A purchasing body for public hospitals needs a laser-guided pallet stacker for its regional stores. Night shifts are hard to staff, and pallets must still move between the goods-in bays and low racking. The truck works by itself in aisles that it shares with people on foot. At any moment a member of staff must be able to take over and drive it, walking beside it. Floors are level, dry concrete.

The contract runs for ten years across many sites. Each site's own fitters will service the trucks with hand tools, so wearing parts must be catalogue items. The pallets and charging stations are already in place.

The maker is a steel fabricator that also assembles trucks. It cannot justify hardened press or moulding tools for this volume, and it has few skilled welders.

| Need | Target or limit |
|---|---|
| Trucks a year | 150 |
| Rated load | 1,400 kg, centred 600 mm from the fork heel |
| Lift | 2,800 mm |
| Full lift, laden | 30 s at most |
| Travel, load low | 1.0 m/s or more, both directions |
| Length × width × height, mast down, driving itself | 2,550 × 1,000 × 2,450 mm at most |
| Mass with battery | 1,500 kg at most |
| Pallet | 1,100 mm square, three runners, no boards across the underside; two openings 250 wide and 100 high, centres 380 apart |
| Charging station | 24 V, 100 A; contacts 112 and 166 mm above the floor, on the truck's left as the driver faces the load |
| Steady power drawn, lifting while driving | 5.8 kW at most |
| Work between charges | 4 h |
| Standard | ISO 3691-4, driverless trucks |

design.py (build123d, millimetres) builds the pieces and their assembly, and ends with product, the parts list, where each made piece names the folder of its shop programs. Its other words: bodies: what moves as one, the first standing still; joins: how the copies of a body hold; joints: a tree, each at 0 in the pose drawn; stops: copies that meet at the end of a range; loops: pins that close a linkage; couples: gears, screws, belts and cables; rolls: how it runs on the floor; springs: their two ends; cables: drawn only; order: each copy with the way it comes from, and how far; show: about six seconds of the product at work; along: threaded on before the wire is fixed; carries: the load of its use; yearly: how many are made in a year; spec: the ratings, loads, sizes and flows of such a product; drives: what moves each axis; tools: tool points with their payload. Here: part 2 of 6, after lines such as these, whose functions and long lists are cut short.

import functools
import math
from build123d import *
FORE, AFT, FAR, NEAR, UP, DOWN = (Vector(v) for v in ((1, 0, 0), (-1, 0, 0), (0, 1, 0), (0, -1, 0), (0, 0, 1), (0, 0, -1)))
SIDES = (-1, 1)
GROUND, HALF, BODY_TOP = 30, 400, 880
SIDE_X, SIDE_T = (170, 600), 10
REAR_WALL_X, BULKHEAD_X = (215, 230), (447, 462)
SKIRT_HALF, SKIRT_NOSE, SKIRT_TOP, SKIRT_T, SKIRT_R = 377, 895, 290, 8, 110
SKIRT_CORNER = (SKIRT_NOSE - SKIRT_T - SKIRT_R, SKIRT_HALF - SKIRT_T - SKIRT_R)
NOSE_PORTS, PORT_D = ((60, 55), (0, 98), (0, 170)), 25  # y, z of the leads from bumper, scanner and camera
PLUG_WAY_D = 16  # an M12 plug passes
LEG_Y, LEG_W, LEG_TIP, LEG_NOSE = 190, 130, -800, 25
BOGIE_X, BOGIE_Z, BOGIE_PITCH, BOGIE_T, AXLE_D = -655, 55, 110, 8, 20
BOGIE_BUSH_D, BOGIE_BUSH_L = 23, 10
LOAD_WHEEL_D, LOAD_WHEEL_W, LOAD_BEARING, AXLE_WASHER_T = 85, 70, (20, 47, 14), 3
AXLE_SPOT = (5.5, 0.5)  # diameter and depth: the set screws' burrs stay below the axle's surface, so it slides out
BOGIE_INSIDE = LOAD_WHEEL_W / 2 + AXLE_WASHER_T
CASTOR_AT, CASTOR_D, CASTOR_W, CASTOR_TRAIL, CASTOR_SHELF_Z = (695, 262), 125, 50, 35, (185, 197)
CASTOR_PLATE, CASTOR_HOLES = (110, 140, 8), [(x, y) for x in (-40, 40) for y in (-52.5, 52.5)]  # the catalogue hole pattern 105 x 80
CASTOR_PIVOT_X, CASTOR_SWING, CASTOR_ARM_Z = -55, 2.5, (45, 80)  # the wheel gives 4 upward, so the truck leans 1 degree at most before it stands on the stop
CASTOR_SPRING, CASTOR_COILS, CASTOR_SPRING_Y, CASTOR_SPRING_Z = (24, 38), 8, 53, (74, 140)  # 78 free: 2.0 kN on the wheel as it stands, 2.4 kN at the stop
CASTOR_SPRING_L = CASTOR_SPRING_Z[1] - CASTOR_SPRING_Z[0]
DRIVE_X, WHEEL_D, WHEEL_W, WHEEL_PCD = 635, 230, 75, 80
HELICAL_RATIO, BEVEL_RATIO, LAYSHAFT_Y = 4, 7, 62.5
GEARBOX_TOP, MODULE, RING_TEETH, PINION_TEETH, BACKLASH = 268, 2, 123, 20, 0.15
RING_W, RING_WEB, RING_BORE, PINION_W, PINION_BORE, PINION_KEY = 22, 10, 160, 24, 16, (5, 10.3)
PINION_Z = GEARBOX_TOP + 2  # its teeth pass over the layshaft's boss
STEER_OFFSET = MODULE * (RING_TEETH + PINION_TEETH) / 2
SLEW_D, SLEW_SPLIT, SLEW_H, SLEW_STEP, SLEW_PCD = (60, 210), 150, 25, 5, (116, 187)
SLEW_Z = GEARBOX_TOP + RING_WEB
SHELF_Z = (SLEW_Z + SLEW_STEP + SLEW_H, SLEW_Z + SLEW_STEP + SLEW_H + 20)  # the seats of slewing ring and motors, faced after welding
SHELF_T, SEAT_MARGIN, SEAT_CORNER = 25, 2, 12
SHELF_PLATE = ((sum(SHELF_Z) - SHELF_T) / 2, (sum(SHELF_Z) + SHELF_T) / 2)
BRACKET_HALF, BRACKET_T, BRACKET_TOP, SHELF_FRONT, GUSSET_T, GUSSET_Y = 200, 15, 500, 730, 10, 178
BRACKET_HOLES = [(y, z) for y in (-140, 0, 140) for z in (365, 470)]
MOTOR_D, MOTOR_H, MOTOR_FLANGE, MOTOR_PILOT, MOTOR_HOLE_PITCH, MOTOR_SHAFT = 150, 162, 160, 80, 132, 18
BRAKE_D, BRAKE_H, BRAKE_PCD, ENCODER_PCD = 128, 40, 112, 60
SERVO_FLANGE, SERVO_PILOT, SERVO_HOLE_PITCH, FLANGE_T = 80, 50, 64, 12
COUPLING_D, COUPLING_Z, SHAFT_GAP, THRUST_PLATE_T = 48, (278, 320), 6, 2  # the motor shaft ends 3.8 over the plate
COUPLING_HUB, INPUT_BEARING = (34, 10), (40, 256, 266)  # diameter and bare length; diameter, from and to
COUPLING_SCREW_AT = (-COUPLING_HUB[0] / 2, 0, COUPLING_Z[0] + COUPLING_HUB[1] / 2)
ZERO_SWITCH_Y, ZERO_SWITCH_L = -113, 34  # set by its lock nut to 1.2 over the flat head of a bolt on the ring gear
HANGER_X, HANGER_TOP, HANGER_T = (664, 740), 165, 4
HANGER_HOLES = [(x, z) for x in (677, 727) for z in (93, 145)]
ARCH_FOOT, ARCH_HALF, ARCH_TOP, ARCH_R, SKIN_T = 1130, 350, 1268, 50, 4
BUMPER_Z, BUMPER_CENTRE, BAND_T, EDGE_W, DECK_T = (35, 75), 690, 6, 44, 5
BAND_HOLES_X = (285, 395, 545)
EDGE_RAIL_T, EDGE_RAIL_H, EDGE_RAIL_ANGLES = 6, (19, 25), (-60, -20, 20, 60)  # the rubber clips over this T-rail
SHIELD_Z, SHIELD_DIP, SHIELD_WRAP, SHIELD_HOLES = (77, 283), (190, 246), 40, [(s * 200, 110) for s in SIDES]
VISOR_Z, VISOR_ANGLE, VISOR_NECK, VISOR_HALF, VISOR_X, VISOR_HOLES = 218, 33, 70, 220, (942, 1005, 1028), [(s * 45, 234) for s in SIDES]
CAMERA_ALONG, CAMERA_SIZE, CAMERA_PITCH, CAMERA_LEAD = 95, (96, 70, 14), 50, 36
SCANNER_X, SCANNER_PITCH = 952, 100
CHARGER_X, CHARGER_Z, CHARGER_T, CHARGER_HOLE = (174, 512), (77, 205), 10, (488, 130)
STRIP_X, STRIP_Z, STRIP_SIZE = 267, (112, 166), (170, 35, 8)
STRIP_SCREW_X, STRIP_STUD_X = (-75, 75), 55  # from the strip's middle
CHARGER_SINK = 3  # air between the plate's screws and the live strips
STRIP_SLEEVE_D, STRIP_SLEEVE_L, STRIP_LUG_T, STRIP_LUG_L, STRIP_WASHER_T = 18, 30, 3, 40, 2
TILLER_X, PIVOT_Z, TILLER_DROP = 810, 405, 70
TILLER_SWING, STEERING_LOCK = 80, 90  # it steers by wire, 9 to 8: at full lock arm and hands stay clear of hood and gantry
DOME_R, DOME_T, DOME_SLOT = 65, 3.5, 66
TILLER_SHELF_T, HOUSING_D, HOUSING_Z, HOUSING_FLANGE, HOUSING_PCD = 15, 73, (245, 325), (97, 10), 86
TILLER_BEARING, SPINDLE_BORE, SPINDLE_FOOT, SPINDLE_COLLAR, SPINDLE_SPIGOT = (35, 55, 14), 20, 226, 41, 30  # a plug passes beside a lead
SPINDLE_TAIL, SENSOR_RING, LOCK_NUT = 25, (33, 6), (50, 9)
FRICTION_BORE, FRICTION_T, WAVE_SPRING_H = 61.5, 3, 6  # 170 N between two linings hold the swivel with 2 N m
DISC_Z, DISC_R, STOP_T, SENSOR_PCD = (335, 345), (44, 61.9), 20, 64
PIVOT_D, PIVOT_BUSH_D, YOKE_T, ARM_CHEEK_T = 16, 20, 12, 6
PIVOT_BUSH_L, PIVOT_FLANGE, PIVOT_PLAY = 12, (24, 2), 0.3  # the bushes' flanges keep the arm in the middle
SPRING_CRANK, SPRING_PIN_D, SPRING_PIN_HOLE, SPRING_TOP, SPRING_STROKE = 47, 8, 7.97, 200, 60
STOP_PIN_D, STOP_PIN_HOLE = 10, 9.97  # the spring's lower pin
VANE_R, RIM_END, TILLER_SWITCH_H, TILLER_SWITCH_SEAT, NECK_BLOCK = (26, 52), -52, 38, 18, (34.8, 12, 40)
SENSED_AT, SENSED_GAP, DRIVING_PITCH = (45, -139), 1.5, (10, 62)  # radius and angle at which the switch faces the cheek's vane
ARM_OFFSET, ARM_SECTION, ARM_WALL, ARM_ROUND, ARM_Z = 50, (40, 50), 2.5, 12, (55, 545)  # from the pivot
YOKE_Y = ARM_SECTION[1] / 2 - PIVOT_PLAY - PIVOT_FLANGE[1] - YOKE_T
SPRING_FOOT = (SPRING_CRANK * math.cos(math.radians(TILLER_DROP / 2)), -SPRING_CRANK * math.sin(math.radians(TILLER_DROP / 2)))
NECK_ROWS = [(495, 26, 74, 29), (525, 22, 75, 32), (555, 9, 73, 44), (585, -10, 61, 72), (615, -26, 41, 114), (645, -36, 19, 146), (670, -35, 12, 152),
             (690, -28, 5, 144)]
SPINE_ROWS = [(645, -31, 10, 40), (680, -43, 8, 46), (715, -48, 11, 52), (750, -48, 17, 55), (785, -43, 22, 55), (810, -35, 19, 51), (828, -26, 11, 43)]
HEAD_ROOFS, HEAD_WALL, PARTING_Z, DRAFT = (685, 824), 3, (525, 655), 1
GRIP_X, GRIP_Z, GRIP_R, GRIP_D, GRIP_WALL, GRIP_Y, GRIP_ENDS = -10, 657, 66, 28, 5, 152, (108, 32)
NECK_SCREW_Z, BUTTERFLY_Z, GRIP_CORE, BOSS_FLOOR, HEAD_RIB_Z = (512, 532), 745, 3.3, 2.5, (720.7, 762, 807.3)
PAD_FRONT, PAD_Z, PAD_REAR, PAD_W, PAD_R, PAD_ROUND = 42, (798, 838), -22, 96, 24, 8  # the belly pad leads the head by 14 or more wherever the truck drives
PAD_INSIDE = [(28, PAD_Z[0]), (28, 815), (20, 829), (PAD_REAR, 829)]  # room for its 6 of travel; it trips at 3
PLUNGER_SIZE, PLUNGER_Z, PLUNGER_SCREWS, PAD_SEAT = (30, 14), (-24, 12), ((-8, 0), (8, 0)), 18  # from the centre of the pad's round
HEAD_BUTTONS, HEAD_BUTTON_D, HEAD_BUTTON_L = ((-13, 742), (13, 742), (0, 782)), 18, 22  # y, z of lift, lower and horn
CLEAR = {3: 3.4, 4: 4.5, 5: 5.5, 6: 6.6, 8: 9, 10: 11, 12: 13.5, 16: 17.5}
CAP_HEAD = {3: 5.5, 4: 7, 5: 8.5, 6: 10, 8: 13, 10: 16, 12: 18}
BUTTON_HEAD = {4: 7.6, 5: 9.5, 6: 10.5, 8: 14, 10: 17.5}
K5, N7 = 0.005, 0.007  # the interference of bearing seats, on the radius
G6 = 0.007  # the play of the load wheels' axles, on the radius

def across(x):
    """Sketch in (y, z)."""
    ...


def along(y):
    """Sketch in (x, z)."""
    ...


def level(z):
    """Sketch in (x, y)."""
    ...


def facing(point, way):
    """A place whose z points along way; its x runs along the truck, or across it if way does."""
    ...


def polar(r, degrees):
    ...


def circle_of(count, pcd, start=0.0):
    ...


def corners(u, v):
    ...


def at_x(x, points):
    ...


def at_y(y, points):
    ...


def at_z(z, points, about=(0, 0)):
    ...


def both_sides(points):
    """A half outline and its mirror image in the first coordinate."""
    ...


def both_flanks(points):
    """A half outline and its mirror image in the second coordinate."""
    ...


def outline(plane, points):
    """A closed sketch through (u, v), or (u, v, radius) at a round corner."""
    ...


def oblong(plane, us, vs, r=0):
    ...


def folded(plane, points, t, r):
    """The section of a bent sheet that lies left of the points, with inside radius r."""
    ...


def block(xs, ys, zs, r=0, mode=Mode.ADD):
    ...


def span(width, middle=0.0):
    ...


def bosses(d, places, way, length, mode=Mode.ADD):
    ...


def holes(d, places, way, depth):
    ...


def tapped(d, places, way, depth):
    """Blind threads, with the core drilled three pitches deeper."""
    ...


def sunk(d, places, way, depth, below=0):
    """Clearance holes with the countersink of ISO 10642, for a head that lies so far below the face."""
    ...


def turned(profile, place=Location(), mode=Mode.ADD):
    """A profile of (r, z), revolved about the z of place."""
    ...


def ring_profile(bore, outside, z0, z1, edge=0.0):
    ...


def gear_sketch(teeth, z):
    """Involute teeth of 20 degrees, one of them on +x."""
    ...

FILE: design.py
# Bumper, scanner guard and charging contacts

def horseshoe(inner, outer, z):
    with BuildSketch(level(z)) as sketch:
        for half, mode in ((outer, Mode.ADD), (inner, Mode.SUBTRACT)):
            with BuildLine():
                Polyline((BUMPER_CENTRE, half), (SIDE_X[0], half), (SIDE_X[0], -half), (BUMPER_CENTRE, -half))
                ThreePointArc((BUMPER_CENTRE, -half), (BUMPER_CENTRE + half, 0), (BUMPER_CENTRE, half))
            make_face(mode=mode)
    return sketch.sketch


BAND_FACE, BAND_Z = HALF + BAND_T, sum(BUMPER_Z) / 2
BOW_CENTRE, EDGE_RAIL_WAYS = Vector(BUMPER_CENTRE, 0, BAND_Z), [Vector(*polar(1, a), 0) for a in EDGE_RAIL_ANGLES]


def make_bumper_band():
    with BuildPart() as p:
        extrude(horseshoe(HALF, BAND_FACE, BUMPER_Z[0]), BUMPER_Z[1] - BUMPER_Z[0], dir=UP)
        for s in SIDES:
            holes(CLEAR[8], [(x, s * BAND_FACE, BAND_Z) for x in BAND_HOLES_X], FAR * -s, BAND_T)
        for d, way in [(PLUG_WAY_D, FORE), *[(5, way) for way in EDGE_RAIL_WAYS]]:
            holes(d, [BOW_CENTRE + way * (HALF - 2)], way, BAND_T + 4)
    return p.part


def edge_rail_body():
    with BuildPart() as p:
        for inner, high in zip((BAND_FACE, BAND_FACE + EDGE_RAIL_T / 2), EDGE_RAIL_H):
            extrude(horseshoe(inner, BAND_FACE + EDGE_RAIL_T, BAND_Z - high / 2), high, dir=UP)
    return p.part


def make_edge_rail():
    face = BAND_FACE + EDGE_RAIL_T
    with BuildPart() as p:
        add(edge_rail_body())
        for s in SIDES:
            sunk(8, [(x, s * face, BAND_Z) for x in BAND_HOLES_X], FAR * -s, EDGE_RAIL_T)
        for way in EDGE_RAIL_WAYS:
            sunk(5, [BOW_CENTRE + way * face], -way, EDGE_RAIL_T + 1)
        holes(PLUG_WAY_D, [BOW_CENTRE + FORE * face], AFT, EDGE_RAIL_T + 1)
    return p.part


def make_safety_edge():
    """It pulls off its rail unharmed, which bares the bumper's screws."""
    with BuildPart() as p:
        extrude(horseshoe(BAND_FACE, BAND_FACE + EDGE_W, BUMPER_Z[0]), BUMPER_Z[1] - BUMPER_Z[0], dir=UP)
        fillet([e for e in p.edges() if e.length > 100 and max(abs(e.center().Y), e.center().X - BUMPER_CENTRE) > BAND_FACE + 1], 12)
        add(edge_rail_body(), mode=Mode.SUBTRACT)
    return p.part


def make_bumper_deck():
    gap = 2
    with BuildPart() as p:
        with BuildSketch(level(BUMPER_Z[1])):
            with Locations((BUMPER_CENTRE, 0)):
                Circle(HALF)
            add(oblong(Plane.XY, (0, SKIRT_NOSE + gap), span(2 * (SKIRT_HALF + gap)), SKIRT_R + SKIRT_T + gap), mode=Mode.SUBTRACT)
            add(oblong(Plane.XY, (SKIRT_CORNER[0], 1200), span(700)), mode=Mode.INTERSECT)
        extrude(amount=DECK_T, dir=DOWN)
        holes(5, [(SCANNER_X, s * SCANNER_PITCH / 2, BUMPER_Z[1]) for s in SIDES], DOWN, DECK_T)
    return p.part


def make_bumper_hanger():
    with BuildPart() as p:
        extrude(outline(along(-HANGER_T / 2), [(HANGER_X[0], BUMPER_Z[1]), (HANGER_X[1], BUMPER_Z[1]), (HANGER_X[1], HANGER_TOP, 4),
                                               (HANGER_X[0], HANGER_TOP, 4)]), HANGER_T, dir=FAR)
        holes(CLEAR[8], at_y(-HANGER_T / 2, HANGER_HOLES), FAR, HANGER_T)
    return p.part


def make_nose_shield():
    r, tail = SKIRT_R + SKIRT_T + 2, 8
    corner = SKIRT_CORNER[1] + r * math.tan(math.radians(SHIELD_WRAP / 2))
    dy, dx = polar(corner - SKIRT_CORNER[1] + tail, SHIELD_WRAP)
    line = [(SKIRT_NOSE - dx, corner + dy), (SKIRT_NOSE, corner), (SKIRT_NOSE, -corner), (SKIRT_NOSE - dx, -corner - dy)]
    with BuildPart() as p:
        extrude(folded(level(SHIELD_Z[0]), line, SKIN_T, r), SHIELD_Z[1] - SHIELD_Z[0], dir=UP)
        extrude(outline(across(SKIRT_NOSE), both_sides([SHIELD_DIP, (SKIRT_CORNER[1] - 20, SHIELD_Z[1])])), SKIN_T, dir=FORE, mode=Mode.SUBTRACT)
        holes(CLEAR[6], at_x(SKIRT_NOSE, SHIELD_HOLES + VISOR_HOLES), FORE, SKIN_T)
        holes(PORT_D, at_x(SKIRT_NOSE, NOSE_PORTS[1:]), FORE, SKIN_T)
    return p.part


VISOR_PLANE = Plane((SKIRT_NOSE + 2 * SKIN_T, 0, VISOR_Z), x_dir=Vector(1, 0, -math.tan(math.radians(VISOR_ANGLE))),
                    z_dir=Vector(math.tan(math.radians(VISOR_ANGLE)), 0, 1))


def make_visor():
    root = VISOR_PLANE.origin.X
    rear, side, tip = ((x - root) / math.cos(math.radians(VISOR_ANGLE)) for x in VISOR_X)
    end = VISOR_PLANE.from_local_coords((rear, 0, 0))
    half = [(rear, VISOR_HALF, 5), (side, VISOR_HALF, 10), (tip, VISOR_NECK, 60)]
    with BuildPart() as p:
        extrude(folded(along(-VISOR_NECK), [(end.X, end.Z), (root, VISOR_Z), (root, SHIELD_DIP[1])], SKIN_T, SKIN_T), 2 * VISOR_NECK, dir=FAR)
        extrude(outline(VISOR_PLANE, half + [(u, -v, r) for u, v, r in half[::-1]]), SKIN_T, dir=-VISOR_PLANE.z_dir)
        holes(CLEAR[6], at_x(root, VISOR_HOLES), AFT, SKIN_T)
        holes(CLEAR[4], [VISOR_PLANE.from_local_coords((CAMERA_ALONG, s * CAMERA_PITCH / 2, 0)) for s in SIDES], -VISOR_PLANE.z_dir, SKIN_T)
        holes(PLUG_WAY_D, [VISOR_PLANE.from_local_coords((CAMERA_ALONG - CAMERA_LEAD, 0, 0))], -VISOR_PLANE.z_dir, SKIN_T)
    return p.part


def make_charging_plate():
    y = -HALF - CHARGER_T
    with BuildPart() as p:
        extrude(oblong(along(y), CHARGER_X, CHARGER_Z, 5), CHARGER_T, dir=FAR)
        sunk(6, at_y(y, [CHARGER_HOLE, *[(STRIP_X, z) for z in STRIP_Z]]), FAR, CHARGER_T, CHARGER_SINK)
        holes(4, [(STRIP_X + x, y, z) for x in STRIP_SCREW_X for z in STRIP_Z], FAR, CHARGER_T)
        holes(STRIP_SLEEVE_D + 0.5, [(STRIP_X + STRIP_STUD_X, y, z) for z in STRIP_Z], FAR, CHARGER_T)
    return p.part


def make_charging_strip():
    length, width, t = STRIP_SIZE
    with BuildPart() as p:
        block(span(length), span(width), (0, t))
        sunk(4, [(x, 0, t) for x in STRIP_SCREW_X], DOWN, t)
        sunk(8, [(STRIP_STUD_X, 0, t)], DOWN, t)
    return p.part


def make_strip_lug():
    with BuildPart() as p:
        bosses(17, [(0, 0, 0)], UP, STRIP_LUG_T)
        block((0, STRIP_LUG_L / 2), span(12), (0, STRIP_LUG_T))
        bosses(12, [(STRIP_LUG_L, 0, 6)], AFT, STRIP_LUG_L / 2 + 2)
        holes(8.4, [(0, 0, 0)], UP, STRIP_LUG_T)
    return p.part


# Tiller: drawn about the pivot

GRIP_SCREWS = ((GRIP_ENDS[0] + 14, GRIP_Z), (GRIP_ENDS[1] + 9, GRIP_Z + 2 * GRIP_R))  # y, z
GRIP_SEAT, NECK_SEAT = GRIP_D / 2 + BOSS_FLOOR, ARM_SECTION[0] / 2 + BOSS_FLOOR
MODULE_X, MODULE_HALF, MODULE_Z, MODULE_PLUG = span(34, GRIP_X - 2), 26, (722, 806), (10, 24)
# The plunger lies level in the middle of the driving range, so a body pushes within 26 degrees of its line
PLUNGER_WAY = FORE.rotate(Axis.Y, -sum(DRIVING_PITCH) / 2)
PLUNGER = facing((PAD_FRONT - PAD_R, 0, PAD_Z[1] - PAD_R), PLUNGER_WAY)
# Where the shells are screwed on: middle, the screw's seat from there, clearance hole, counterbore
HEAD_SCREWS = [((GRIP_X, s * y, z), GRIP_SEAT, CLEAR[4], 9) for s in SIDES for y, z in GRIP_SCREWS] + [((ARM_OFFSET, 0, z), NECK_SEAT, CLEAR[5], 11)
    for z in NECK_SCREW_Z]
SLOPE = math.tan(math.radians(DRAFT))


def parting_x(z):
    t = min(max((z - PARTING_Z[0]) / (PARTING_Z[1] - PARTING_Z[0]), 0), 1)
    return ARM_OFFSET + (GRIP_X - ARM_OFFSET) * t * t * (3 - 2 * t)


def head_side(side):
    """All that lies before (1) or behind (-1) the parting of the head's two shells."""
    (low, high), third, far = PARTING_Z, (PARTING_Z[1] - PARTING_Z[0]) / 3, 20 + 110 * side
    with BuildPart() as p:
        with BuildSketch(along(200)):
            with BuildLine():
                Bezier((ARM_OFFSET, low), (ARM_OFFSET, low + third), (GRIP_X, high - third), (GRIP_X, high))
                Polyline((GRIP_X, high), (GRIP_X, 870), (far, 870), (far, 450), (ARM_OFFSET, 450), (ARM_OFFSET, low))
            make_face()
        extrude(amount=400, dir=NEAR)
    return p.part


def head_loft(rows, roof, wall):
    """Full ovals, widest at the parting, under a shallow roof; inset by wall."""
    oval = [polar((abs(u) ** 3 + abs(v) ** 3) ** (-1 / 3), 15 * k) for k, (u, v) in enumerate(circle_of(24, 2))]
    with BuildPart() as p:
        for before, (z, rear, front, half), after in zip([rows[0], *rows], rows, [*rows[1:], rows[-1]]):
            a, b, c = (wall * math.hypot(1, (after[i] - before[i]) / (after[0] - before[0])) for i in (1, 2, 3))
            x = parting_x(z)
            with BuildSketch(level(z)):
                add(Face(Wire([Edge.make_spline([(x + u * (front - b - x if u > 0 else x - rear - a), v * (half - c)) for u, v in oval], periodic=True,
                                                parameters=list(range(25)))])))
        loft()
        floor = NECK_ROWS[0][0] + wall if wall else 0
        extrude(outline(along(200), [(-90, roof - wall - 8), (GRIP_X, roof - wall), (90, roof - wall - 10), (90, floor + 1), (ARM_OFFSET, floor),
                                     (-90, floor + 3)]), 400, dir=NEAR, mode=Mode.INTERSECT)
    return p.part


def drafted(plane, us, middle, half, slope):
    """A strip across the parting, half wide there and growing by slope away from it."""
    edge = [(u, half + slope * abs(u - GRIP_X)) for u in (us[0], GRIP_X, us[1])]
    return outline(plane, [(u, middle - v) for u, v in edge] + [(u, middle + v) for u, v in edge[::-1]])


def cones(d, at, start, mode):
    """Before and behind the point at, from start outward, opening with the draft."""
    for side in SIDES:
        turned([(0, start), (d / 2, start), (d / 2 + 40 * SLOPE, start + 40), (0, start + 40)], facing(at, FORE * side), mode)


def plunger_notch():
    """Open at the top of the front shell, under the belly pad."""
    half, floor, reach = PLUNGER_SIZE[0] / 2 + 2, MODULE_Z[1] - 4, 40
    with BuildPart() as p:
        extrude(outline(level(floor), both_flanks([(GRIP_X, half), (GRIP_X + reach, half - reach * SLOPE)])), 30, dir=UP)
        extrude(outline(along(half), [(GRIP_X, floor), (GRIP_X + reach, floor), (GRIP_X + reach, floor + reach * SLOPE)]), 2 * half, dir=NEAR,
                mode=Mode.SUBTRACT)
    return p.part


@functools.cache
def head_outside():
    with BuildPart() as p:
        add(head_loft(NECK_ROWS, HEAD_ROOFS[0], 0))
        add(head_loft(SPINE_ROWS, HEAD_ROOFS[1], 0))
        for at, seat, _, counterbore in HEAD_SCREWS:
            cones(counterbore, at, seat, Mode.SUBTRACT)
    return p.part


@functools.cache
def head_room():
    """What the cores form: the hollow between ribs and bosses, and the seats of arm, grips and switch unit."""
    with BuildPart() as p:
        add(head_loft(NECK_ROWS, HEAD_ROOFS[0], HEAD_WALL))
        add(head_loft(SPINE_ROWS, HEAD_ROOFS[1], HEAD_WALL))
        for z in HEAD_RIB_Z:
            extrude(drafted(along(60), span(100, GRIP_X), z, 0.8, SLOPE), 120, dir=NEAR, mode=Mode.SUBTRACT)
        for at, _, _, counterbore in HEAD_SCREWS:
            cones(counterbore + 4, at, 5, Mode.SUBTRACT)
        block(span(ARM_SECTION[0], ARM_OFFSET), span(ARM_SECTION[1] + 0.4), (NECK_ROWS[0][0] - 5, ARM_Z[1]), ARM_ROUND - 0.2)
        extrude(drafted(level(HEAD_RIB_Z[1] - 5), (MODULE_X[0] - 0.2, MODULE_X[1] + 0.2), 0, MODULE_HALF + 0.5, -SLOPE), 10, dir=UP)
        add(plunger_notch())
        bosses(14, [(GRIP_X, 0, HEAD_RIB_Z[0] - 5)], UP, 10)
        bosses(9, [(GRIP_X, -60, BUTTERFLY_Z)], FAR, 120)
        for at in at_x(MODULE_X[0], HEAD_BUTTONS):
            turned([(0, 0), (HEAD_BUTTON_D / 2 + 0.8, 0), (HEAD_BUTTON_D / 2 + 0.8 - 30 * SLOPE, 30), (0, 30)], facing(at, AFT))
        for s in SIDES:
            for end, (_, z) in zip(GRIP_ENDS, GRIP_SCREWS):
                bosses(GRIP_D + 0.3, [(GRIP_X, s * end, z)], FAR * s, 60)
        for at, seat, clear, _ in HEAD_SCREWS:
            bosses(clear, [Vector(at) + AFT * (seat + 1)], FORE, 2 * seat + 2)
    return p.part


def head_shell(side):
    with BuildPart() as p:
        add(head_outside())
        add(head_room(), mode=Mode.SUBTRACT)
        add(head_side(side), mode=Mode.INTERSECT)
    return p.part


def make_front_head_shell():
    return head_shell(1)


def make_rear_head_shell():
    return head_shell(-1)


def make_tiller_grip():
    """In the plane x = 0, about the middle of its bow."""
    with BuildPart() as p:
        with BuildLine(Plane.YZ) as path:
            Line((GRIP_ENDS[0], -GRIP_R), (GRIP_Y, -GRIP_R))
            ThreePointArc((GRIP_Y, -GRIP_R), (GRIP_Y + GRIP_R, 0), (GRIP_Y, GRIP_R))
            Line((GRIP_Y, GRIP_R), (GRIP_ENDS[1], GRIP_R))
        with BuildSketch(Plane((0, GRIP_ENDS[0], -GRIP_R), z_dir=FAR)):
            Circle(GRIP_D / 2)
            Circle(GRIP_D / 2 - GRIP_WALL, mode=Mode.SUBTRACT)
        sweep(path=path.line)
        holes(GRIP_CORE, [(-GRIP_D, y, z - GRIP_Z - GRIP_R) for y, z in GRIP_SCREWS], FORE, 2 * GRIP_D)
    return p.part


def make_tiller_arm():
    (deep, wide), wall = ARM_SECTION, ARM_WALL
    with BuildPart() as p:
        block(span(deep), span(wide), ARM_Z, ARM_ROUND)
        block(span(deep - 2 * wall), span(wide - 2 * wall), ARM_Z, ARM_ROUND - wall, Mode.SUBTRACT)
        holes(SPRING_PIN_HOLE, [(0, -wide / 2, SPRING_TOP)], FAR, wide)
        holes(CLEAR[5], [(-deep / 2, 0, z) for z in NECK_SCREW_Z], FORE, deep)
    return p.part


def make_neck_block():
    """Fills the arm's end where the head's screws go in."""
    deep, wide, high = NECK_BLOCK
    with BuildPart() as p:
        block(span(deep), span(wide), (ARM_Z[1] - high, ARM_Z[1]))
        holes(5, [(-deep / 2, 0, z) for z in NECK_SCREW_Z], FORE, deep)
    return p.part


DOME_SCREW_WAYS = [Vector(*polar(1, a), 0) for a in (130, 230)]
DOME_SCREW_Z = sum(DISC_Z) / 2 - PIVOT_Z


DOME_FOOT = DISC_Z[0] - PIVOT_Z - 3
DOME_SEAT = DOME_R - SLOPE * DOME_SCREW_Z
DOME_HOLES = [(0, 0, 25), (*SPRING_FOOT, STOP_PIN_D + 2)]  # x, z, diameter: the pins' ways in


def dome_body(r):
    with BuildPart() as p:
        with BuildSketch(Plane.XZ):
            with BuildLine():
                Polyline((0, r), (0, DOME_FOOT), (r - SLOPE * DOME_FOOT, DOME_FOOT), (r, 0))
                RadiusArc((r, 0), (0, r), -r)
            make_face()
        revolve(axis=Axis.Z)
    return p.part


def dome_slot():
    floor = DISC_Z[1] - PIVOT_Z + 1
    with BuildPart() as p:
        extrude(outline(across(8), both_sides([(DOME_SLOT / 2, floor), (DOME_SLOT / 2 + SLOPE * (DOME_R - floor), DOME_R)])), DOME_R, dir=FORE)
    return p.part


def make_tiller_dome():
    with BuildPart() as p:
        add(dome_body(DOME_R))
        add([dome_body(DOME_R - DOME_T), dome_slot()], mode=Mode.SUBTRACT)
        for x, z, d in DOME_HOLES:
            holes(d, [(x, -DOME_R - 2, z)], FAR, 2 * DOME_R + 4)
        for way in DOME_SCREW_WAYS:
            holes(CLEAR[4], [way * (DOME_SEAT + 1) + UP * DOME_SCREW_Z], -way, 2 * DOME_T)
    return p.part


def make_tiller_housing():
    with BuildPart() as p:
        turned(HOUSING_PROFILE)
        holes(6, at_z(SKIRT_TOP, circle_of(4, HOUSING_PCD, 45)), UP, HOUSING_FLANGE[1])
        tapped(4, at_z(HOUSING_Z[0], circle_of(2, SENSOR_PCD, 90)), UP, 12)
    return p.part


def make_tiller_spindle():
    with BuildPart() as p:
        turned(SPINDLE_PROFILE)
    return p.part


def make_yoke_disc():
    """The front half is cut back; its two steps meet the stop block."""
    (small, big), apex = DISC_R, -STOP_T / 2 / math.sin(math.radians(TILLER_SWING))
    x, y = polar(2 * big, TILLER_SWING)
    with BuildPart() as p:
        with BuildSketch(level(DISC_Z[0])):
            Circle(big)
            Polygon((apex, 0), (apex + x, -y), (2 * big, 0), (apex + x, y), align=None, mode=Mode.SUBTRACT)
            Circle(small)
            Circle(SPINDLE_SPIGOT / 2 + 0.1, mode=Mode.SUBTRACT)
        extrude(amount=DISC_Z[1] - DISC_Z[0])
        for way in DOME_SCREW_WAYS:
            tapped(4, [way * big + UP * sum(DISC_Z) / 2], -way, 10)
        holes(3, at_z(DISC_Z[0], TILLER_SWITCH_HOLES), UP, DISC_Z[1] - DISC_Z[0])
    return p.part


def make_yoke_lug():
    foot, (x, z) = DISC_Z[1] - PIVOT_Z, SPRING_FOOT
    with BuildPart() as p:
        extrude(outline(along(-YOKE_T / 2), [(-24, foot), (32, foot), (x + 12, z - 6, 10), (x + 9, z + 11, 10), (8, 21, 18), (-21, 21, 18)]), YOKE_T, dir=FAR)
        holes(PIVOT_BUSH_D, [(0, -YOKE_T / 2, 0)], FAR, YOKE_T)
        holes(STOP_PIN_HOLE, [(x, -YOKE_T / 2, z)], FAR, YOKE_T)
    return p.part


def make_pivot_bush():
    (flange, t), r = PIVOT_FLANGE, PIVOT_BUSH_D / 2 + 0.02
    foot = t - PIVOT_BUSH_L
    with BuildPart() as p:
        turned([(PIVOT_D / 2, foot), (r - 0.5, foot), (r, foot + 0.5), (r, 0), (flange / 2, 0), (flange / 2, t - 0.5), (flange / 2 - 0.5, t), (PIVOT_D / 2, t)])
    return p.part


def make_arm_cheek():
    """The spring's lower pin runs in the slot and ends the pitch both ways. The vane faces the switch only in the driving range: no steel, no drive."""
    rim, play, tab = SPRING_CRANK + 11, 0.5, span(ARM_SECTION[0] - 8, ARM_OFFSET)
    half = TILLER_DROP / 2 - math.degrees(play / SPRING_CRANK)
    (root, tip), (first, last) = VANE_R, (SENSED_AT[1] + pitch for pitch in DRIVING_PITCH)
    vane = [(*polar(root, first), 6), (*polar(tip, first), 3), (*polar(tip, (first + last) / 2), 30), (*polar(tip, last), 3), (*polar(root, last), 4)]
    with BuildPart() as p:
        with BuildSketch(along(-ARM_CHEEK_T / 2)):
            add(outline(Plane.XY, [(-22, -4, 12), *vane, (*polar(root, RIM_END), 4), polar(rim, RIM_END), polar(rim - 8, -15), polar(rim, 20),
                                   (tab[1], ARM_Z[0]), (tab[1], 92, 10), (tab[0], 92, 10), (tab[0], 64, 20), (-16, 16, 16)]))
            with BuildLine():
                ThreePointArc(polar(rim, RIM_END), polar(rim, -15), polar(rim, 20))
                Polyline(polar(rim, 20), (0, 0), polar(rim, RIM_END))
            make_face()
            SlotArc(Edge.make_three_point_arc(*[polar(SPRING_CRANK, a) for a in (-half, 0, half)]), STOP_PIN_D + 2 * play, mode=Mode.SUBTRACT)
        extrude(amount=ARM_CHEEK_T, dir=FAR)
        holes(PIVOT_D, [(0, -ARM_CHEEK_T / 2, 0)], FAR, ARM_CHEEK_T)
    return p.part


def headed_pin(d, length, head, thick):
    return [(0, thick), (head / 2 - 0.5, thick), (head / 2, thick - 0.5), (head / 2, 0), (d / 2, 0), (d / 2, 1 - length), (d / 2 - 1, -length), (0, -length)]


ARM_HALF = ARM_SECTION[1] / 2 + ARM_CHEEK_T
TILLER_SWITCH_X = round(polar(*SENSED_AT)[0])
TILLER_SWITCH_HOLES = [(TILLER_SWITCH_X, y) for y in (4, 14)]
PIVOT_PIN_PROFILE = headed_pin(PIVOT_D - 0.04, 2 * ARM_HALF - 0.2, 22, 3)
SEAT_R = TILLER_BEARING[1] / 2 - N7
FRICTION_Z, COLLAR_R, COLLAR_TOP = DISC_Z[0] - 2 * FRICTION_T - WAVE_SPRING_H, FRICTION_BORE / 2 - 0.25, DISC_Z[0] - 1
HOUSING_OUTSIDE = [(HOUSING_D / 2 - 1, HOUSING_Z[0]), (HOUSING_D / 2, HOUSING_Z[0] + 1), (HOUSING_D / 2, SKIRT_TOP), (HOUSING_FLANGE[0] / 2, SKIRT_TOP),
                   (HOUSING_FLANGE[0] / 2, SKIRT_TOP + HOUSING_FLANGE[1]), (HOUSING_D / 2, SKIRT_TOP + HOUSING_FLANGE[1]), (HOUSING_D / 2, FRICTION_Z),
                   (COLLAR_R, FRICTION_Z), (COLLAR_R, COLLAR_TOP - 0.5), (COLLAR_R - 0.5, COLLAR_TOP)]


def bearing_seat(mouth, floor):
    return [(SEAT_R + 0.5, mouth), (SEAT_R, mouth + math.copysign(0.5, floor - mouth)), (SEAT_R, floor), (SEAT_R - 2.5, floor)]


HOUSING_PROFILE = (HOUSING_OUTSIDE + bearing_seat(COLLAR_TOP, HOUSING_Z[1] - TILLER_BEARING[2])
                   + bearing_seat(HOUSING_Z[0], HOUSING_Z[0] + TILLER_BEARING[2])[::-1])
SPINDLE_THREAD, SPINDLE_R = (HOUSING_Z[0] - LOCK_NUT[1] - 2, HOUSING_Z[0] + 3), TILLER_BEARING[0] / 2  # the thread runs two pitches under the lower cone
SPINDLE_SEAT = HOUSING_Z[1] - TILLER_BEARING[2]  # the upper cone is pressed on; the lower slides, so that the nut sets the play
SPINDLE_PROFILE = [(SPINDLE_BORE / 2, SPINDLE_FOOT), (SPINDLE_TAIL / 2 - 0.5, SPINDLE_FOOT), (SPINDLE_TAIL / 2, SPINDLE_FOOT + 0.5),
                   (SPINDLE_TAIL / 2, SPINDLE_THREAD[0]), (SPINDLE_R - 1, SPINDLE_THREAD[0]), (SPINDLE_R, SPINDLE_THREAD[0] + 1), (SPINDLE_R, SPINDLE_SEAT - 1),
                   (SPINDLE_R + K5, SPINDLE_SEAT), (SPINDLE_R + K5, HOUSING_Z[1]), (SPINDLE_COLLAR / 2, HOUSING_Z[1]),
                   (SPINDLE_COLLAR / 2, DISC_Z[0]), (SPINDLE_SPIGOT / 2, DISC_Z[0]), (SPINDLE_SPIGOT / 2, DISC_Z[1] - 1),
                   (SPINDLE_SPIGOT / 2 - 1, DISC_Z[1]), (SPINDLE_BORE / 2, DISC_Z[1])]


def make_pivot_pin():
    with BuildPart() as p:
        turned(PIVOT_PIN_PROFILE)
        tapped(6, [(0, 0, PIVOT_PIN_PROFILE[-1][1])], UP, 12)
    return p.part


SPRING_LINE = Vector(ARM_OFFSET - SPRING_FOOT[0], 0, SPRING_TOP - SPRING_FOOT[1])
SPRING_TRAVEL = SPRING_LINE.length - math.hypot(SPRING_LINE.X, SPRING_TOP + SPRING_FOOT[1])


def make_gas_spring_rod():
    with BuildPart() as p:
        turned([(0, 6), (4, 6), (4, 118), (6.95, 118), (6.95, 126), (0, 126)])
        bosses(STOP_PIN_D + 8, [(0, 0.5 - YOKE_Y, 0)], FAR, 2 * YOKE_Y - 1)
        holes(STOP_PIN_D + 0.1, [(0, -YOKE_Y, 0)], FAR, 2 * YOKE_Y)
    return p.part


def make_gas_spring_tube():
    top = SPRING_LINE.length
    with BuildPart() as p:
        turned([(4.05, 110), (9, 110), (9, top - 16), (4, top - 13), (4, top - 5), (0, top - 5), (0, 126 + SPRING_STROKE - 6), (7, 126 + SPRING_STROKE - 6),
                (7, 118), (4.05, 118)])
        bosses(16, [(0, -5, top)], FAR, 10)
        holes(SPRING_PIN_D + 0.1, [(0, -5, top)], FAR, 10)
    return p.part

def make_angle_sensor():
    top, bore, pocket = HOUSING_Z[0], SPINDLE_TAIL / 2 + 0.5, SENSOR_RING[0] / 2 + 0.1
    with BuildPart() as p:
        turned([(bore, top - 25), (HOUSING_D / 2 - 2, top - 25), (HOUSING_D / 2, top - 23), (HOUSING_D / 2, top), (28, top), (28, top - 12), (pocket, top - 12),
                (pocket, SPINDLE_FOOT - 1), (bore, SPINDLE_FOOT - 1)])
        holes(CLEAR[4], at_z(top, circle_of(2, SENSOR_PCD, 90)), DOWN, 25)
    return p.part


def make_lock_nut():
    """A steel insert, pressed onto the thread by a set screw, locks it at any setting; the insert is left off"""
    r, high = LOCK_NUT[0] / 2, LOCK_NUT[1]
    with BuildPart() as p:
        turned([(SPINDLE_R, 0), (20.5, 0), (r, 2), (r, high), (SPINDLE_R, high)])
        with PolarLocations(r, 4):
            Box(4, 5, 20, mode=Mode.SUBTRACT)
    return p.part


def make_tiller_switch():
    with BuildPart() as p:
        block(span(14, TILLER_SWITCH_X), (-1, ARM_SECTION[1] / 2 - SENSED_GAP), (DISC_Z[1], DISC_Z[1] + TILLER_SWITCH_H), 2)
        holes(CLEAR[3], at_z(DISC_Z[1], TILLER_SWITCH_HOLES), UP, TILLER_SWITCH_H)
        holes(CAP_HEAD[3] + 1, at_z(DISC_Z[1] + TILLER_SWITCH_SEAT, TILLER_SWITCH_HOLES), UP, TILLER_SWITCH_H - TILLER_SWITCH_SEAT)
    return p.part


def make_tiller_module():
    with BuildPart() as p:
        block(MODULE_X, span(2 * MODULE_HALF), MODULE_Z, 3)
        bosses(8, [(GRIP_X, -68, BUTTERFLY_Z)], FAR, 136)
        bosses(MODULE_PLUG[0], [(GRIP_X, 0, MODULE_Z[0])], DOWN, MODULE_PLUG[1])  # the lead's M8 plug in its socket
    return p.part


def on_plunger(z):
    return [(PLUNGER * Pos(*at, z)).position for at in PLUNGER_SCREWS]


def plunger_bar(play, mode):
    extrude(oblong(Plane(PLUNGER).offset(PLUNGER_Z[0]), *[span(v + play) for v in PLUNGER_SIZE], 2), PLUNGER_Z[1] - PLUNGER_Z[0], dir=PLUNGER_WAY, mode=mode)


def make_belly_button():
    """The switch unit's sprung plunger, as far as it stands out of the case."""
    with BuildPart() as p:
        plunger_bar(0, Mode.ADD)
        block(MODULE_X, span(2 * MODULE_HALF), MODULE_Z, mode=Mode.SUBTRACT)
        holes(4, on_plunger(PLUNGER_Z[1]), -PLUNGER_WAY, 12)
    return p.part


def make_belly_pad():
    """Wraps the head's nose from front to top, and sits on the plunger with a socket and two screws."""
    with BuildPart() as p:
        extrude(outline(along(-PAD_W / 2), [(PAD_REAR, PAD_Z[0]), (PAD_FRONT, PAD_Z[0]), (PAD_FRONT, PAD_Z[1], PAD_R), (PAD_REAR, PAD_Z[1])]), PAD_W, dir=FAR)
        fillet([e for e in p.edges() if abs(e.center().Y) > PAD_W / 4 and e.center().X > PAD_REAR + 1 and e.center().Z > PAD_Z[0] + 1], PAD_ROUND)
        extrude(outline(along(-PAD_W / 2), [(PAD_REAR, PAD_Z[0]), *PAD_INSIDE]), PAD_W, dir=FAR, mode=Mode.SUBTRACT)
        plunger_bar(0.5, Mode.SUBTRACT)
        holes(CLEAR[4], on_plunger(PLUNGER_Z[1]), PLUNGER_WAY, PAD_R)
        holes(BUTTON_HEAD[4] + 1, on_plunger(PAD_SEAT), PLUNGER_WAY, PAD_R)
    return p.part


def make_head_button():
    with BuildPart() as p:
        turned([(0, 0), (HEAD_BUTTON_D / 2, 0), (HEAD_BUTTON_D / 2, HEAD_BUTTON_L, 2), (0, HEAD_BUTTON_L)])
    return p.part


def make_butterfly():
    with BuildPart() as p:
        extrude(outline(level(0), [(-34, 0, 4), (0, -14, 20), (34, 0, 4), (0, 14, 20)]), 20, dir=UP)
        holes(8, [(0, 0, 0)], UP, 11)
    return p.part


# Load wheels and castors

AXLE_HALF, AXLE_SHOULDER = BOGIE_INSIDE + BOGIE_T, LOAD_WHEEL_W / 2 - LOAD_BEARING[2]
CENTRE_DEPTH = 3


def centred_shaft(half):
    """A shaft with both ends alike, from (r, z) of its upper half, and a centre hole of 60 degrees in the top."""
    end = half[-1][1]
    return [(0, -end), *[(r, -z) for r, z in half[::-1]], *half, (CENTRE_DEPTH * math.tan(math.radians(30)), end), (0, end - CENTRE_DEPTH)]


AXLE_PROFILE = centred_shaft([(AXLE_D / 2 - G6, AXLE_HALF - 1), (AXLE_D / 2 - G6 - 1, AXLE_HALF)])
BOGIE_PIN_PROFILE = centred_shaft([(AXLE_D / 2 - 0.02, LEG_W / 2 - 1), (AXLE_D / 2 - 1.02, LEG_W / 2)])


def make_bogie_plate():
    drop = LOAD_WHEEL_D / 2 - BOGIE_Z
    half = [(BOGIE_PITCH / 2 + 21, drop - 21, 20), (BOGIE_PITCH / 2 + 21, drop + 21, 20), (12, 22, 30)]
    with BuildPart() as p:
        extrude(outline(along(-BOGIE_T / 2), both_sides(half)), BOGIE_T, dir=FAR)
        holes(AXLE_D, [(s * BOGIE_PITCH / 2, -BOGIE_T / 2, drop) for s in SIDES], FAR, BOGIE_T)
        holes(5, [(s * BOGIE_PITCH / 2, 0, drop - 21) for s in SIDES], UP, 15)
        holes(BOGIE_BUSH_D, [(0, -BOGIE_T / 2, 0)], FAR, BOGIE_T)
    return p.part


def make_wheel_axle():
    with BuildPart() as p:
        turned(AXLE_PROFILE)
        holes(AXLE_SPOT[0], [(0, AXLE_D / 2, s * (BOGIE_INSIDE + BOGIE_T / 2)) for s in SIDES], NEAR, AXLE_SPOT[1])
    return p.part


def make_bogie_pin():
    with BuildPart() as p:
        turned(BOGIE_PIN_PROFILE)
    return p.part


def make_load_wheel():
    r, seat, half = LOAD_WHEEL_D / 2, LOAD_BEARING[1] / 2 - N7, LOAD_WHEEL_W / 2
    side = [(seat - 3, AXLE_SHOULDER, 0), (seat, AXLE_SHOULDER, 0), (seat, half, 0), (r, half, 4)]
    with BuildPart() as p:
        turned(side + [(u, -v, edge) for u, v, edge in side[::-1]])
    return p.part


def make_ring(bore, outside, width, edge=0.0):
    """Bushes, washers, spacers and the rings of bearings."""
    with BuildPart() as p:
        turned(ring_profile(bore, outside, 0, width, edge))
    return p.part


def race_split(bearing):
    return bearing[0] + 0.32 * (bearing[1] - bearing[0])


def make_inner_ring(bearing):
    return make_ring(bearing[0], race_split(bearing), bearing[2])


def make_outer_ring(bearing, edge=0.3):
    return make_ring(race_split(bearing) + 0.1, bearing[1], bearing[2], edge)


def make_castor_mount():
    top, (length, width, t) = CASTOR_SHELF_Z[0], CASTOR_PLATE
    with BuildPart() as p:
        block(span(length), span(width), (top - t, top), 10)
        turned([(15.05, 152), (38, 152, 3), (38, top - t), (20, top - t), (20, 164), (15.05, 164)])
        holes(CLEAR[10], at_z(top, CASTOR_HOLES), DOWN, t)
    return p.part


CASTOR_AXLE_Z, CASTOR_INSIDE = CASTOR_D / 2, CASTOR_W / 2 + 1


def make_castor_fork():
    """The springs hold the arm's tail against the cross bar; the posts inside them end its swing."""
    (seat, crown), inside, swing = CASTOR_SPRING_Z, CASTOR_INSIDE + 6.5, math.radians(CASTOR_SWING)
    post = CASTOR_SPRING[0] - 4
    post_end = CASTOR_AXLE_Z + (post / 2 - CASTOR_PIVOT_X) * math.tan(swing) + (seat - CASTOR_AXLE_Z) / math.cos(swing)
    with BuildPart() as p:
        turned([(0, crown), (44, crown), (44, 151.9), (15, 151.9), (15, 164.1), (19.5, 164.1), (19.5, 174), (0, 174)])
        block((-62, 0), span(2 * inside + 12), (crown, crown + 10))
        block(span(40), span(2 * CASTOR_SPRING_Y + 40), (crown, crown + 10), 12)
        for y in (-inside - 6, inside):
            extrude(outline(along(y), [(-62, crown), (-24, crown), (CASTOR_PIVOT_X + 18, CASTOR_ARM_Z[0], 14), (CASTOR_PIVOT_X - 18, CASTOR_ARM_Z[0], 14)]),
                    6, dir=FAR)
        block((-82, -64), span(2 * inside + 12), (CASTOR_ARM_Z[1], CASTOR_ARM_Z[1] + 14))
        bosses(16, [(CASTOR_PIVOT_X, -inside - 9, CASTOR_AXLE_Z)], FAR, 2 * inside + 18)
        bosses(post, [(0, s * CASTOR_SPRING_Y, crown) for s in SIDES], DOWN, crown - post_end)
    return p.part


def make_castor_arm():
    (low, high), seat = CASTOR_ARM_Z, CASTOR_SPRING_Z[0]
    with BuildPart() as p:
        extrude(outline(along(CASTOR_INSIDE), [(-82, low, 16), (CASTOR_TRAIL + 18, low, 16), (CASTOR_TRAIL + 18, high, 16), (-82, high, 3)]), 6, dir=FAR)
        block(span(40), (CASTOR_INSIDE, CASTOR_SPRING_Y + 20), (seat - 10, seat), 5)
        mirror(about=Plane.XZ)
        bosses(20, [(CASTOR_TRAIL, -CASTOR_INSIDE - 9, CASTOR_AXLE_Z)], FAR, 2 * CASTOR_INSIDE + 18)
        holes(16.1, [(CASTOR_PIVOT_X, -CASTOR_INSIDE - 6, CASTOR_AXLE_Z)], FAR, 2 * CASTOR_INSIDE + 12)
    return p.part


def make_castor_spring():
    """At its fitted length, with ground ends."""
    bore, outside = CASTOR_SPRING
    with BuildPart() as p:
        with BuildLine():
            coil = Helix(CASTOR_SPRING_L / CASTOR_COILS, CASTOR_SPRING_L, (bore + outside) / 4)
        with BuildSketch(Plane(coil @ 0, z_dir=coil % 0)):
            Circle((outside - bore) / 4)
        sweep(is_frenet=True)
        block(span(2 * outside), span(2 * outside), (0, CASTOR_SPRING_L), mode=Mode.INTERSECT)
    return p.part


def make_castor_wheel():
    r, half = CASTOR_D / 2, CASTOR_W / 2
    side = [(10.05, half + 0.8, 0), (20, half + 0.8, 0), (24, half - 10, 0), (r - 22, half - 10, 0), (r - 18, half, 0), (r, half, 8)]
    with BuildPart() as p:
        turned(side + [(u, -v, edge) for u, v, edge in side[::-1]])
    return p.part


# Drive unit: drawn about the steering axis

AXLE_Z = WHEEL_D / 2
SLEW_OUTER_HOLES, SLEW_INNER_HOLES = circle_of(8, SLEW_PCD[1], 22.5), circle_of(8, SLEW_PCD[0], 22.5)
MOTOR_HOLES, SERVO_HOLES = corners(MOTOR_HOLE_PITCH, MOTOR_HOLE_PITCH), corners(SERVO_HOLE_PITCH, SERVO_HOLE_PITCH)
BRAKE_HOLES, ENCODER_HOLES, WHEEL_HOLES = circle_of(3, BRAKE_PCD), circle_of(2, ENCODER_PCD, 90), circle_of(6, WHEEL_PCD, 30)
MOTOR_TOP = SHELF_Z[1] + MOTOR_H
BRAKE_TOP, ENCODER_H, WHEEL_WEB, SLEW_SEAT = MOTOR_TOP + BRAKE_H, 18, 10, 9
RING_BORE_LINE = [(SLEW_D[1] / 2 + 1.1, RING_W), (SLEW_D[1] / 2 + 0.1, RING_W - 1), (SLEW_D[1] / 2 + 0.1, RING_WEB), (RING_BORE / 2, RING_WEB),
                  (RING_BORE / 2, 1), (RING_BORE / 2 + 1, 0)]
RING_PROFILE = [(MODULE * (RING_TEETH / 2 + 1), z) for z in (0, RING_W)] + RING_BORE_LINE


def make_bracket_back():
    with BuildPart() as p:
        extrude(outline(across(BULKHEAD_X[1]), both_sides([(BRACKET_HALF, SHELF_PLATE[0] - 10, 5), (BRACKET_HALF, BRACKET_TOP, 15)])), BRACKET_T, dir=FORE)
        holes(CLEAR[12], at_x(BULKHEAD_X[1], BRACKET_HOLES), FORE, BRACKET_T)
    return p.part


SLEW_SEAT_D = SLEW_SPLIT + 2 * SEAT_MARGIN
FLANGE_SEATS = [(0, MOTOR_FLANGE + 2 * SEAT_MARGIN), (STEER_OFFSET, SERVO_FLANGE + 2 * SEAT_MARGIN)]  # y, width


def shelf_blank():
    rear, front = BULKHEAD_X[1] + BRACKET_T - DRIVE_X, SHELF_FRONT - DRIVE_X
    half = [(rear, BRACKET_HALF - 4, 0), (55, BRACKET_HALF - 4, 20), (front, 110, 20)]
    with BuildPart() as p:
        extrude(outline(level(SHELF_PLATE[0]), both_flanks(half)), SHELF_T, dir=UP)
        holes(MOTOR_PILOT, [(0, 0, SHELF_PLATE[0])], UP, SHELF_T)
        holes(SERVO_PILOT, [(0, STEER_OFFSET, SHELF_PLATE[0])], UP, SHELF_T)
    return p.part


def make_bracket_shelf():
    low, top = SHELF_PLATE
    with BuildPart() as p:
        add(shelf_blank())
        holes(SLEW_SEAT_D, [(0, 0, low)], UP, SHELF_Z[0] - low)
        for y, width in FLANGE_SEATS:
            block(span(width), span(width, y), (SHELF_Z[1], top), SEAT_CORNER, Mode.SUBTRACT)
        sunk(8, at_z(SHELF_Z[1], SLEW_INNER_HOLES), DOWN, SHELF_T)
        holes(8, at_z(top, MOTOR_HOLES), DOWN, SHELF_T)
        holes(6, at_z(top, SERVO_HOLES, (0, STEER_OFFSET)), DOWN, SHELF_T)
        holes(12, [(0, ZERO_SWITCH_Y, top)], DOWN, SHELF_T)
    return p.part


def make_bracket_gusset():
    high = BRACKET_TOP - SHELF_PLATE[1] - 15
    with BuildPart() as p:
        extrude(outline(along(-GUSSET_T / 2), [(0, 12), (12, 0), (105, 0), (105, 14), (14, high), (0, high)]), GUSSET_T, dir=FAR)
    return p.part


def input_bearing(play=0.0, mode=Mode.ADD):
    d, low, high = INPUT_BEARING
    bosses(d + play, [(0, 0, low - play)], UP, high - low + 2 * play, mode)


def make_gearbox_housing():
    with BuildPart() as p:
        bosses(SLEW_D[1] - 4, [(0, 0, GEARBOX_TOP)], DOWN, 13)
        bosses(RING_BORE - 0.1, [(0, 0, GEARBOX_TOP)], UP, 8)
        bosses(118, [(0, LAYSHAFT_Y, GEARBOX_TOP)], DOWN, 32)
        bosses(90, [(0, 0, GEARBOX_TOP)], DOWN, 32)
        extrude(outline(along(42), both_sides([(70, AXLE_Z + 30), (48, 238)])), 66, dir=FAR)
        turned([(0, 14), (40, 14), (46, 42), (82, 42, 6), (82, 112, 10), (0, 112)], facing((0, 0, AXLE_Z), FAR))
        turned([(0, 14), (20.05, 14), (20.05, 50), (73, 50), (73, 96), (20.05, 96), (20.05, 106), (0, 106)], facing((0, 0, AXLE_Z), FAR), Mode.SUBTRACT)
        turned([(0, 180), (10.05, 180), (10.05, 239.5), (52, 239.5), (52, 252.5), (10.05, 252.5), (10.05, 260), (0, 260)], Pos(0, LAYSHAFT_Y, 0), Mode.SUBTRACT)
        holes(30.1, [(0, 0, 239.5)], UP, 40)
        input_bearing(0.1, Mode.SUBTRACT)
        holes(8, at_z(GEARBOX_TOP, SLEW_OUTER_HOLES), DOWN, 13)
    return p.part


def shaft_key(z0, z1, play=0.0, mode=Mode.ADD):
    block((0, MOTOR_SHAFT / 2 + 2.5 + 3 * play), span(6 + play), (z0, z1), mode=mode)


def make_gearbox_input():
    pitch, r, shoulder, end = LAYSHAFT_Y / (HELICAL_RATIO + 1), MOTOR_SHAFT / 2, COUPLING_Z[0], (sum(COUPLING_Z) - SHAFT_GAP) / 2
    with BuildPart() as p:
        turned([(0, 240), (pitch - 0.2, 240), (pitch - 0.2, 253), (15, 253), (15, shoulder), (r, shoulder), (r, end - 1), (r - 1, end), (0, end)])
        input_bearing()
        shaft_key(shoulder + 3, end - 3)
    return p.part


def make_motor_coupling():
    """Two keyed hubs with crowned teeth in a sleeve, and a thrust plate over the lower shaft; it takes up the offset of motor and swivelling gearbox.
    A set screw holds the lower hub on its shoulder; the motor's shaft slides in the upper one."""
    (low, high), (hub, bare) = COUPLING_Z, COUPLING_HUB
    with BuildPart() as p:
        turned(ring_profile(MOTOR_SHAFT + 0.04, hub, low, high, 1))
        turned(ring_profile(MOTOR_SHAFT + 0.04, COUPLING_D, low + bare, high - bare, 2))
        shaft_key(low, high, 0.06, Mode.SUBTRACT)
        bosses(hub, [(0, 0, (low + high - SHAFT_GAP) / 2 + 0.2)], UP, THRUST_PLATE_T)
        holes(5, [COUPLING_SCREW_AT], FORE, hub / 2)
    return p.part


def make_gearbox_layshaft():
    pitch = LAYSHAFT_Y * HELICAL_RATIO / (HELICAL_RATIO + 1)
    with BuildPart() as p:
        turned([(0, 171), (8.5, 171), (10, 184), (10, 240), (pitch - 0.2, 240), (pitch - 0.2, 252), (10, 252), (10, 259.5), (0, 259.5)])
    return p.part


def make_gearbox_output():
    """Along z: the wheel's flange, the shaft and the crown wheel."""
    crown, face = 10 * BEVEL_RATIO, LAYSHAFT_Y + 10.5
    with BuildPart() as p:
        turned([(0, -WHEEL_WEB), (24, -WHEEL_WEB), (24.95, 1 - WHEEL_WEB), (24.95, 0), (55, 0), (55, 13.5), (20, 13.5), (20, face + 8), (crown - 15, face + 8),
                (crown - 15, face - 1), (crown, face),
                (crown, face + 14), (30, face + 22.5), (20, face + 22.5), (20, 105.5), (0, 105.5)])
        holes(10, at_z(0, WHEEL_HOLES), UP, 13.5)
    return p.part


def make_drive_rim():
    half = WHEEL_W / 2
    with BuildPart() as p:
        turned([(25, -WHEEL_WEB), (80, -WHEEL_WEB), (84, -half), (92, -half), (92, half), (84, half), (80, 0), (25, 0)])
        holes(CLEAR[10], at_z(0, WHEEL_HOLES), DOWN, WHEEL_WEB)
    return p.part


def make_drive_tyre():
    with BuildPart() as p:
        turned([(92, -WHEEL_W / 2), (AXLE_Z, 2 - WHEEL_W / 2, 6), (AXLE_Z, WHEEL_W / 2 - 2, 6), (92, WHEEL_W / 2)])
    return p.part


def make_ring_gear():
    with BuildPart() as p:
        extrude(gear_sketch(RING_TEETH, 0), RING_W, dir=UP)
        turned([(0, 0), (0, RING_W), *RING_BORE_LINE], mode=Mode.SUBTRACT)
        holes(CLEAR[8], at_z(0, SLEW_OUTER_HOLES), UP, RING_WEB)
        tapped(8, [(ZERO_SWITCH_Y, 0, RING_W)], DOWN, 13)
    return p.part


def make_steering_pinion():
    with BuildPart() as p:
        extrude(gear_sketch(PINION_TEETH, 0), PINION_W, dir=UP)
        holes(PINION_BORE, [(0, 0, 0)], UP, PINION_W)
        block((0, PINION_KEY[1]), span(PINION_KEY[0]), (0, PINION_W), mode=Mode.SUBTRACT)  # DIN 6885
    return p.part


def ball_track(play):
    r, z = SLEW_SPLIT / 2 + play, SLEW_Z + (SLEW_H + SLEW_STEP) / 2
    return [(r, z - 6), (r + 6, z), (r, z + 6)]


def make_slewing_outer():
    r, top = SLEW_SPLIT / 2 + 0.1, SLEW_Z + SLEW_H
    with BuildPart() as p:
        turned([(r, SLEW_Z), *ball_track(0.1), (r, top), (SLEW_D[1] / 2, top), (SLEW_D[1] / 2, SLEW_Z + 1), (SLEW_D[1] / 2 - 1, SLEW_Z)])
        holes(CLEAR[8], at_z(top, SLEW_OUTER_HOLES), DOWN, SLEW_H)
        holes(15, at_z(top, SLEW_OUTER_HOLES), DOWN, SLEW_SEAT)
    return p.part


def make_slewing_inner():
    low, top, pilot = SLEW_Z + SLEW_STEP, SHELF_Z[0], MOTOR_PILOT / 2 - 0.05
    with BuildPart() as p:
        turned([(SLEW_D[0] / 2, low), (SLEW_SPLIT / 2, low), *ball_track(0), (SLEW_SPLIT / 2, top), (pilot, top), (pilot, top + 4), (pilot - 1, top + 5),
                (SLEW_D[0] / 2, top + 5)])
        holes(8, at_z(top, SLEW_INNER_HOLES), DOWN, 20)
    return p.part


MOTOR_STUDS = [(x, -92, MOTOR_TOP - 14) for x in (-24, 0, 24)]


def make_motor_stator():
    base, pilot, journal = SHELF_Z[1], MOTOR_PILOT / 2 - 0.05, MOTOR_SHAFT / 2 + 0.05
    with BuildPart() as p:
        block(span(MOTOR_FLANGE), span(MOTOR_FLANGE), (base, base + FLANGE_T), 14)
        turned([(0, base - 5), (pilot - 1, base - 5), (pilot, base - 4), (pilot, base + 1), (MOTOR_D / 2 - 7, base + 1), (MOTOR_D / 2 - 7, MOTOR_TOP - 16),
                (MOTOR_D / 2, MOTOR_TOP - 16), (MOTOR_D / 2, MOTOR_TOP, 3), (0, MOTOR_TOP)])
        with Locations((0, 0, base + MOTOR_H / 2)), PolarLocations(MOTOR_D / 2 - 5, 20, 9):
            Box(9, 4, MOTOR_H - 10)
        block(span(76), (-106, -60), (MOTOR_TOP - 60, MOTOR_TOP - 24), 4)
        bosses(12, MOTOR_STUDS, DOWN, 10)
        turned([(0, base - 5), (journal, base - 5), (journal, base + 25), (45, base + 25), (45, MOTOR_TOP - 25), (journal, MOTOR_TOP - 25),
                (journal, MOTOR_TOP), (0, MOTOR_TOP)], mode=Mode.SUBTRACT)
        holes(CLEAR[8], at_z(base, MOTOR_HOLES), UP, FLANGE_T)
        holes(5, at_z(MOTOR_TOP, BRAKE_HOLES), DOWN, 14)
    return p.part


def make_motor_rotor():
    r, end, low, high = MOTOR_SHAFT / 2, (sum(COUPLING_Z) + SHAFT_GAP) / 2, SHELF_Z[1] + 25.1, MOTOR_TOP - 25.1
    with BuildPart() as p:
        turned([(0, end), (r - 1, end), (r, end + 1), (r, low), (15, low), (15, low + 8), (44.6, low + 8), (44.6, high - 8), (15, high - 8), (15, high), (r, high),
                (r, BRAKE_TOP + 4), (r - 1, BRAKE_TOP + 5), (0, BRAKE_TOP + 5)])
        shaft_key(end + 3, COUPLING_Z[1] - 3)
        shaft_key(MOTOR_TOP + 1, MOTOR_TOP + 11)
    return p.part


def make_brake_magnet():
    with BuildPart() as p:
        turned([(46, MOTOR_TOP), (BRAKE_D / 2, MOTOR_TOP), (BRAKE_D / 2, BRAKE_TOP, 2), (12, BRAKE_TOP), (12, MOTOR_TOP + 12), (46, MOTOR_TOP + 12)])
        holes(CLEAR[5], at_z(BRAKE_TOP, BRAKE_HOLES), DOWN, BRAKE_H)
        holes(4, at_z(BRAKE_TOP, ENCODER_HOLES), DOWN, 10)
    return p.part


def make_brake_disc():
    with BuildPart() as p:
        turned(ring_profile(MOTOR_SHAFT + 0.04, 88, MOTOR_TOP + 0.3, MOTOR_TOP + 11.7))
        shaft_key(MOTOR_TOP, MOTOR_TOP + 12, 0.06, Mode.SUBTRACT)
    return p.part


def make_motor_encoder():
    with BuildPart() as p:
        turned([(11, BRAKE_TOP), (37, BRAKE_TOP), (37, BRAKE_TOP + ENCODER_H, 2), (0, BRAKE_TOP + ENCODER_H), (0, BRAKE_TOP + 6.5), (11, BRAKE_TOP + 6.5)])
        holes(CLEAR[4], at_z(BRAKE_TOP, ENCODER_HOLES), UP, ENCODER_H)
    return p.part


SERVO_TOP = SHELF_Z[1] + 212


def make_steering_motor():
    base, pilot = SHELF_Z[1], SERVO_PILOT / 2 - 0.05
    with BuildPart() as p:
        block(span(SERVO_FLANGE), span(SERVO_FLANGE), (base, base + FLANGE_T), 8)
        turned([(0, base - 10), (pilot - 1, base - 10), (pilot, base - 9), (pilot, base + 1), (35, base + 1), (35, base + 90, 2), (0, base + 90)])
        block(span(60), span(60), (base + 90, SERVO_TOP - 26), 14)
        bosses(56, [(0, 0, SERVO_TOP)], DOWN, 26)
        turned([(0, base - 10), (11.05, base - 10), (11.05, base + 14), (24, base + 14), (24, base + 30), (0, base + 30)], mode=Mode.SUBTRACT)
        holes(CLEAR[6], at_z(base, SERVO_HOLES), UP, FLANGE_T)
    return p.part


def make_steering_output():
    base, low, r = SHELF_Z[1], PINION_Z + 0.5, PINION_BORE / 2 - 0.01
    with BuildPart() as p:
        turned([(0, low), (r - 0.7, low), (r, low + 0.7), (r, PINION_Z + PINION_W), (11, PINION_Z + PINION_W), (11, base + 14.1), (23.5, base + 14.1),
                (23.5, base + 29.9), (0, base + 29.9)])
        block((0, PINION_KEY[1] - 0.3), span(PINION_KEY[0] - 0.03), (low + 2, PINION_Z + PINION_W - 2))
        holes(5, [(0, 0, low)], UP, 16)
    return p.part
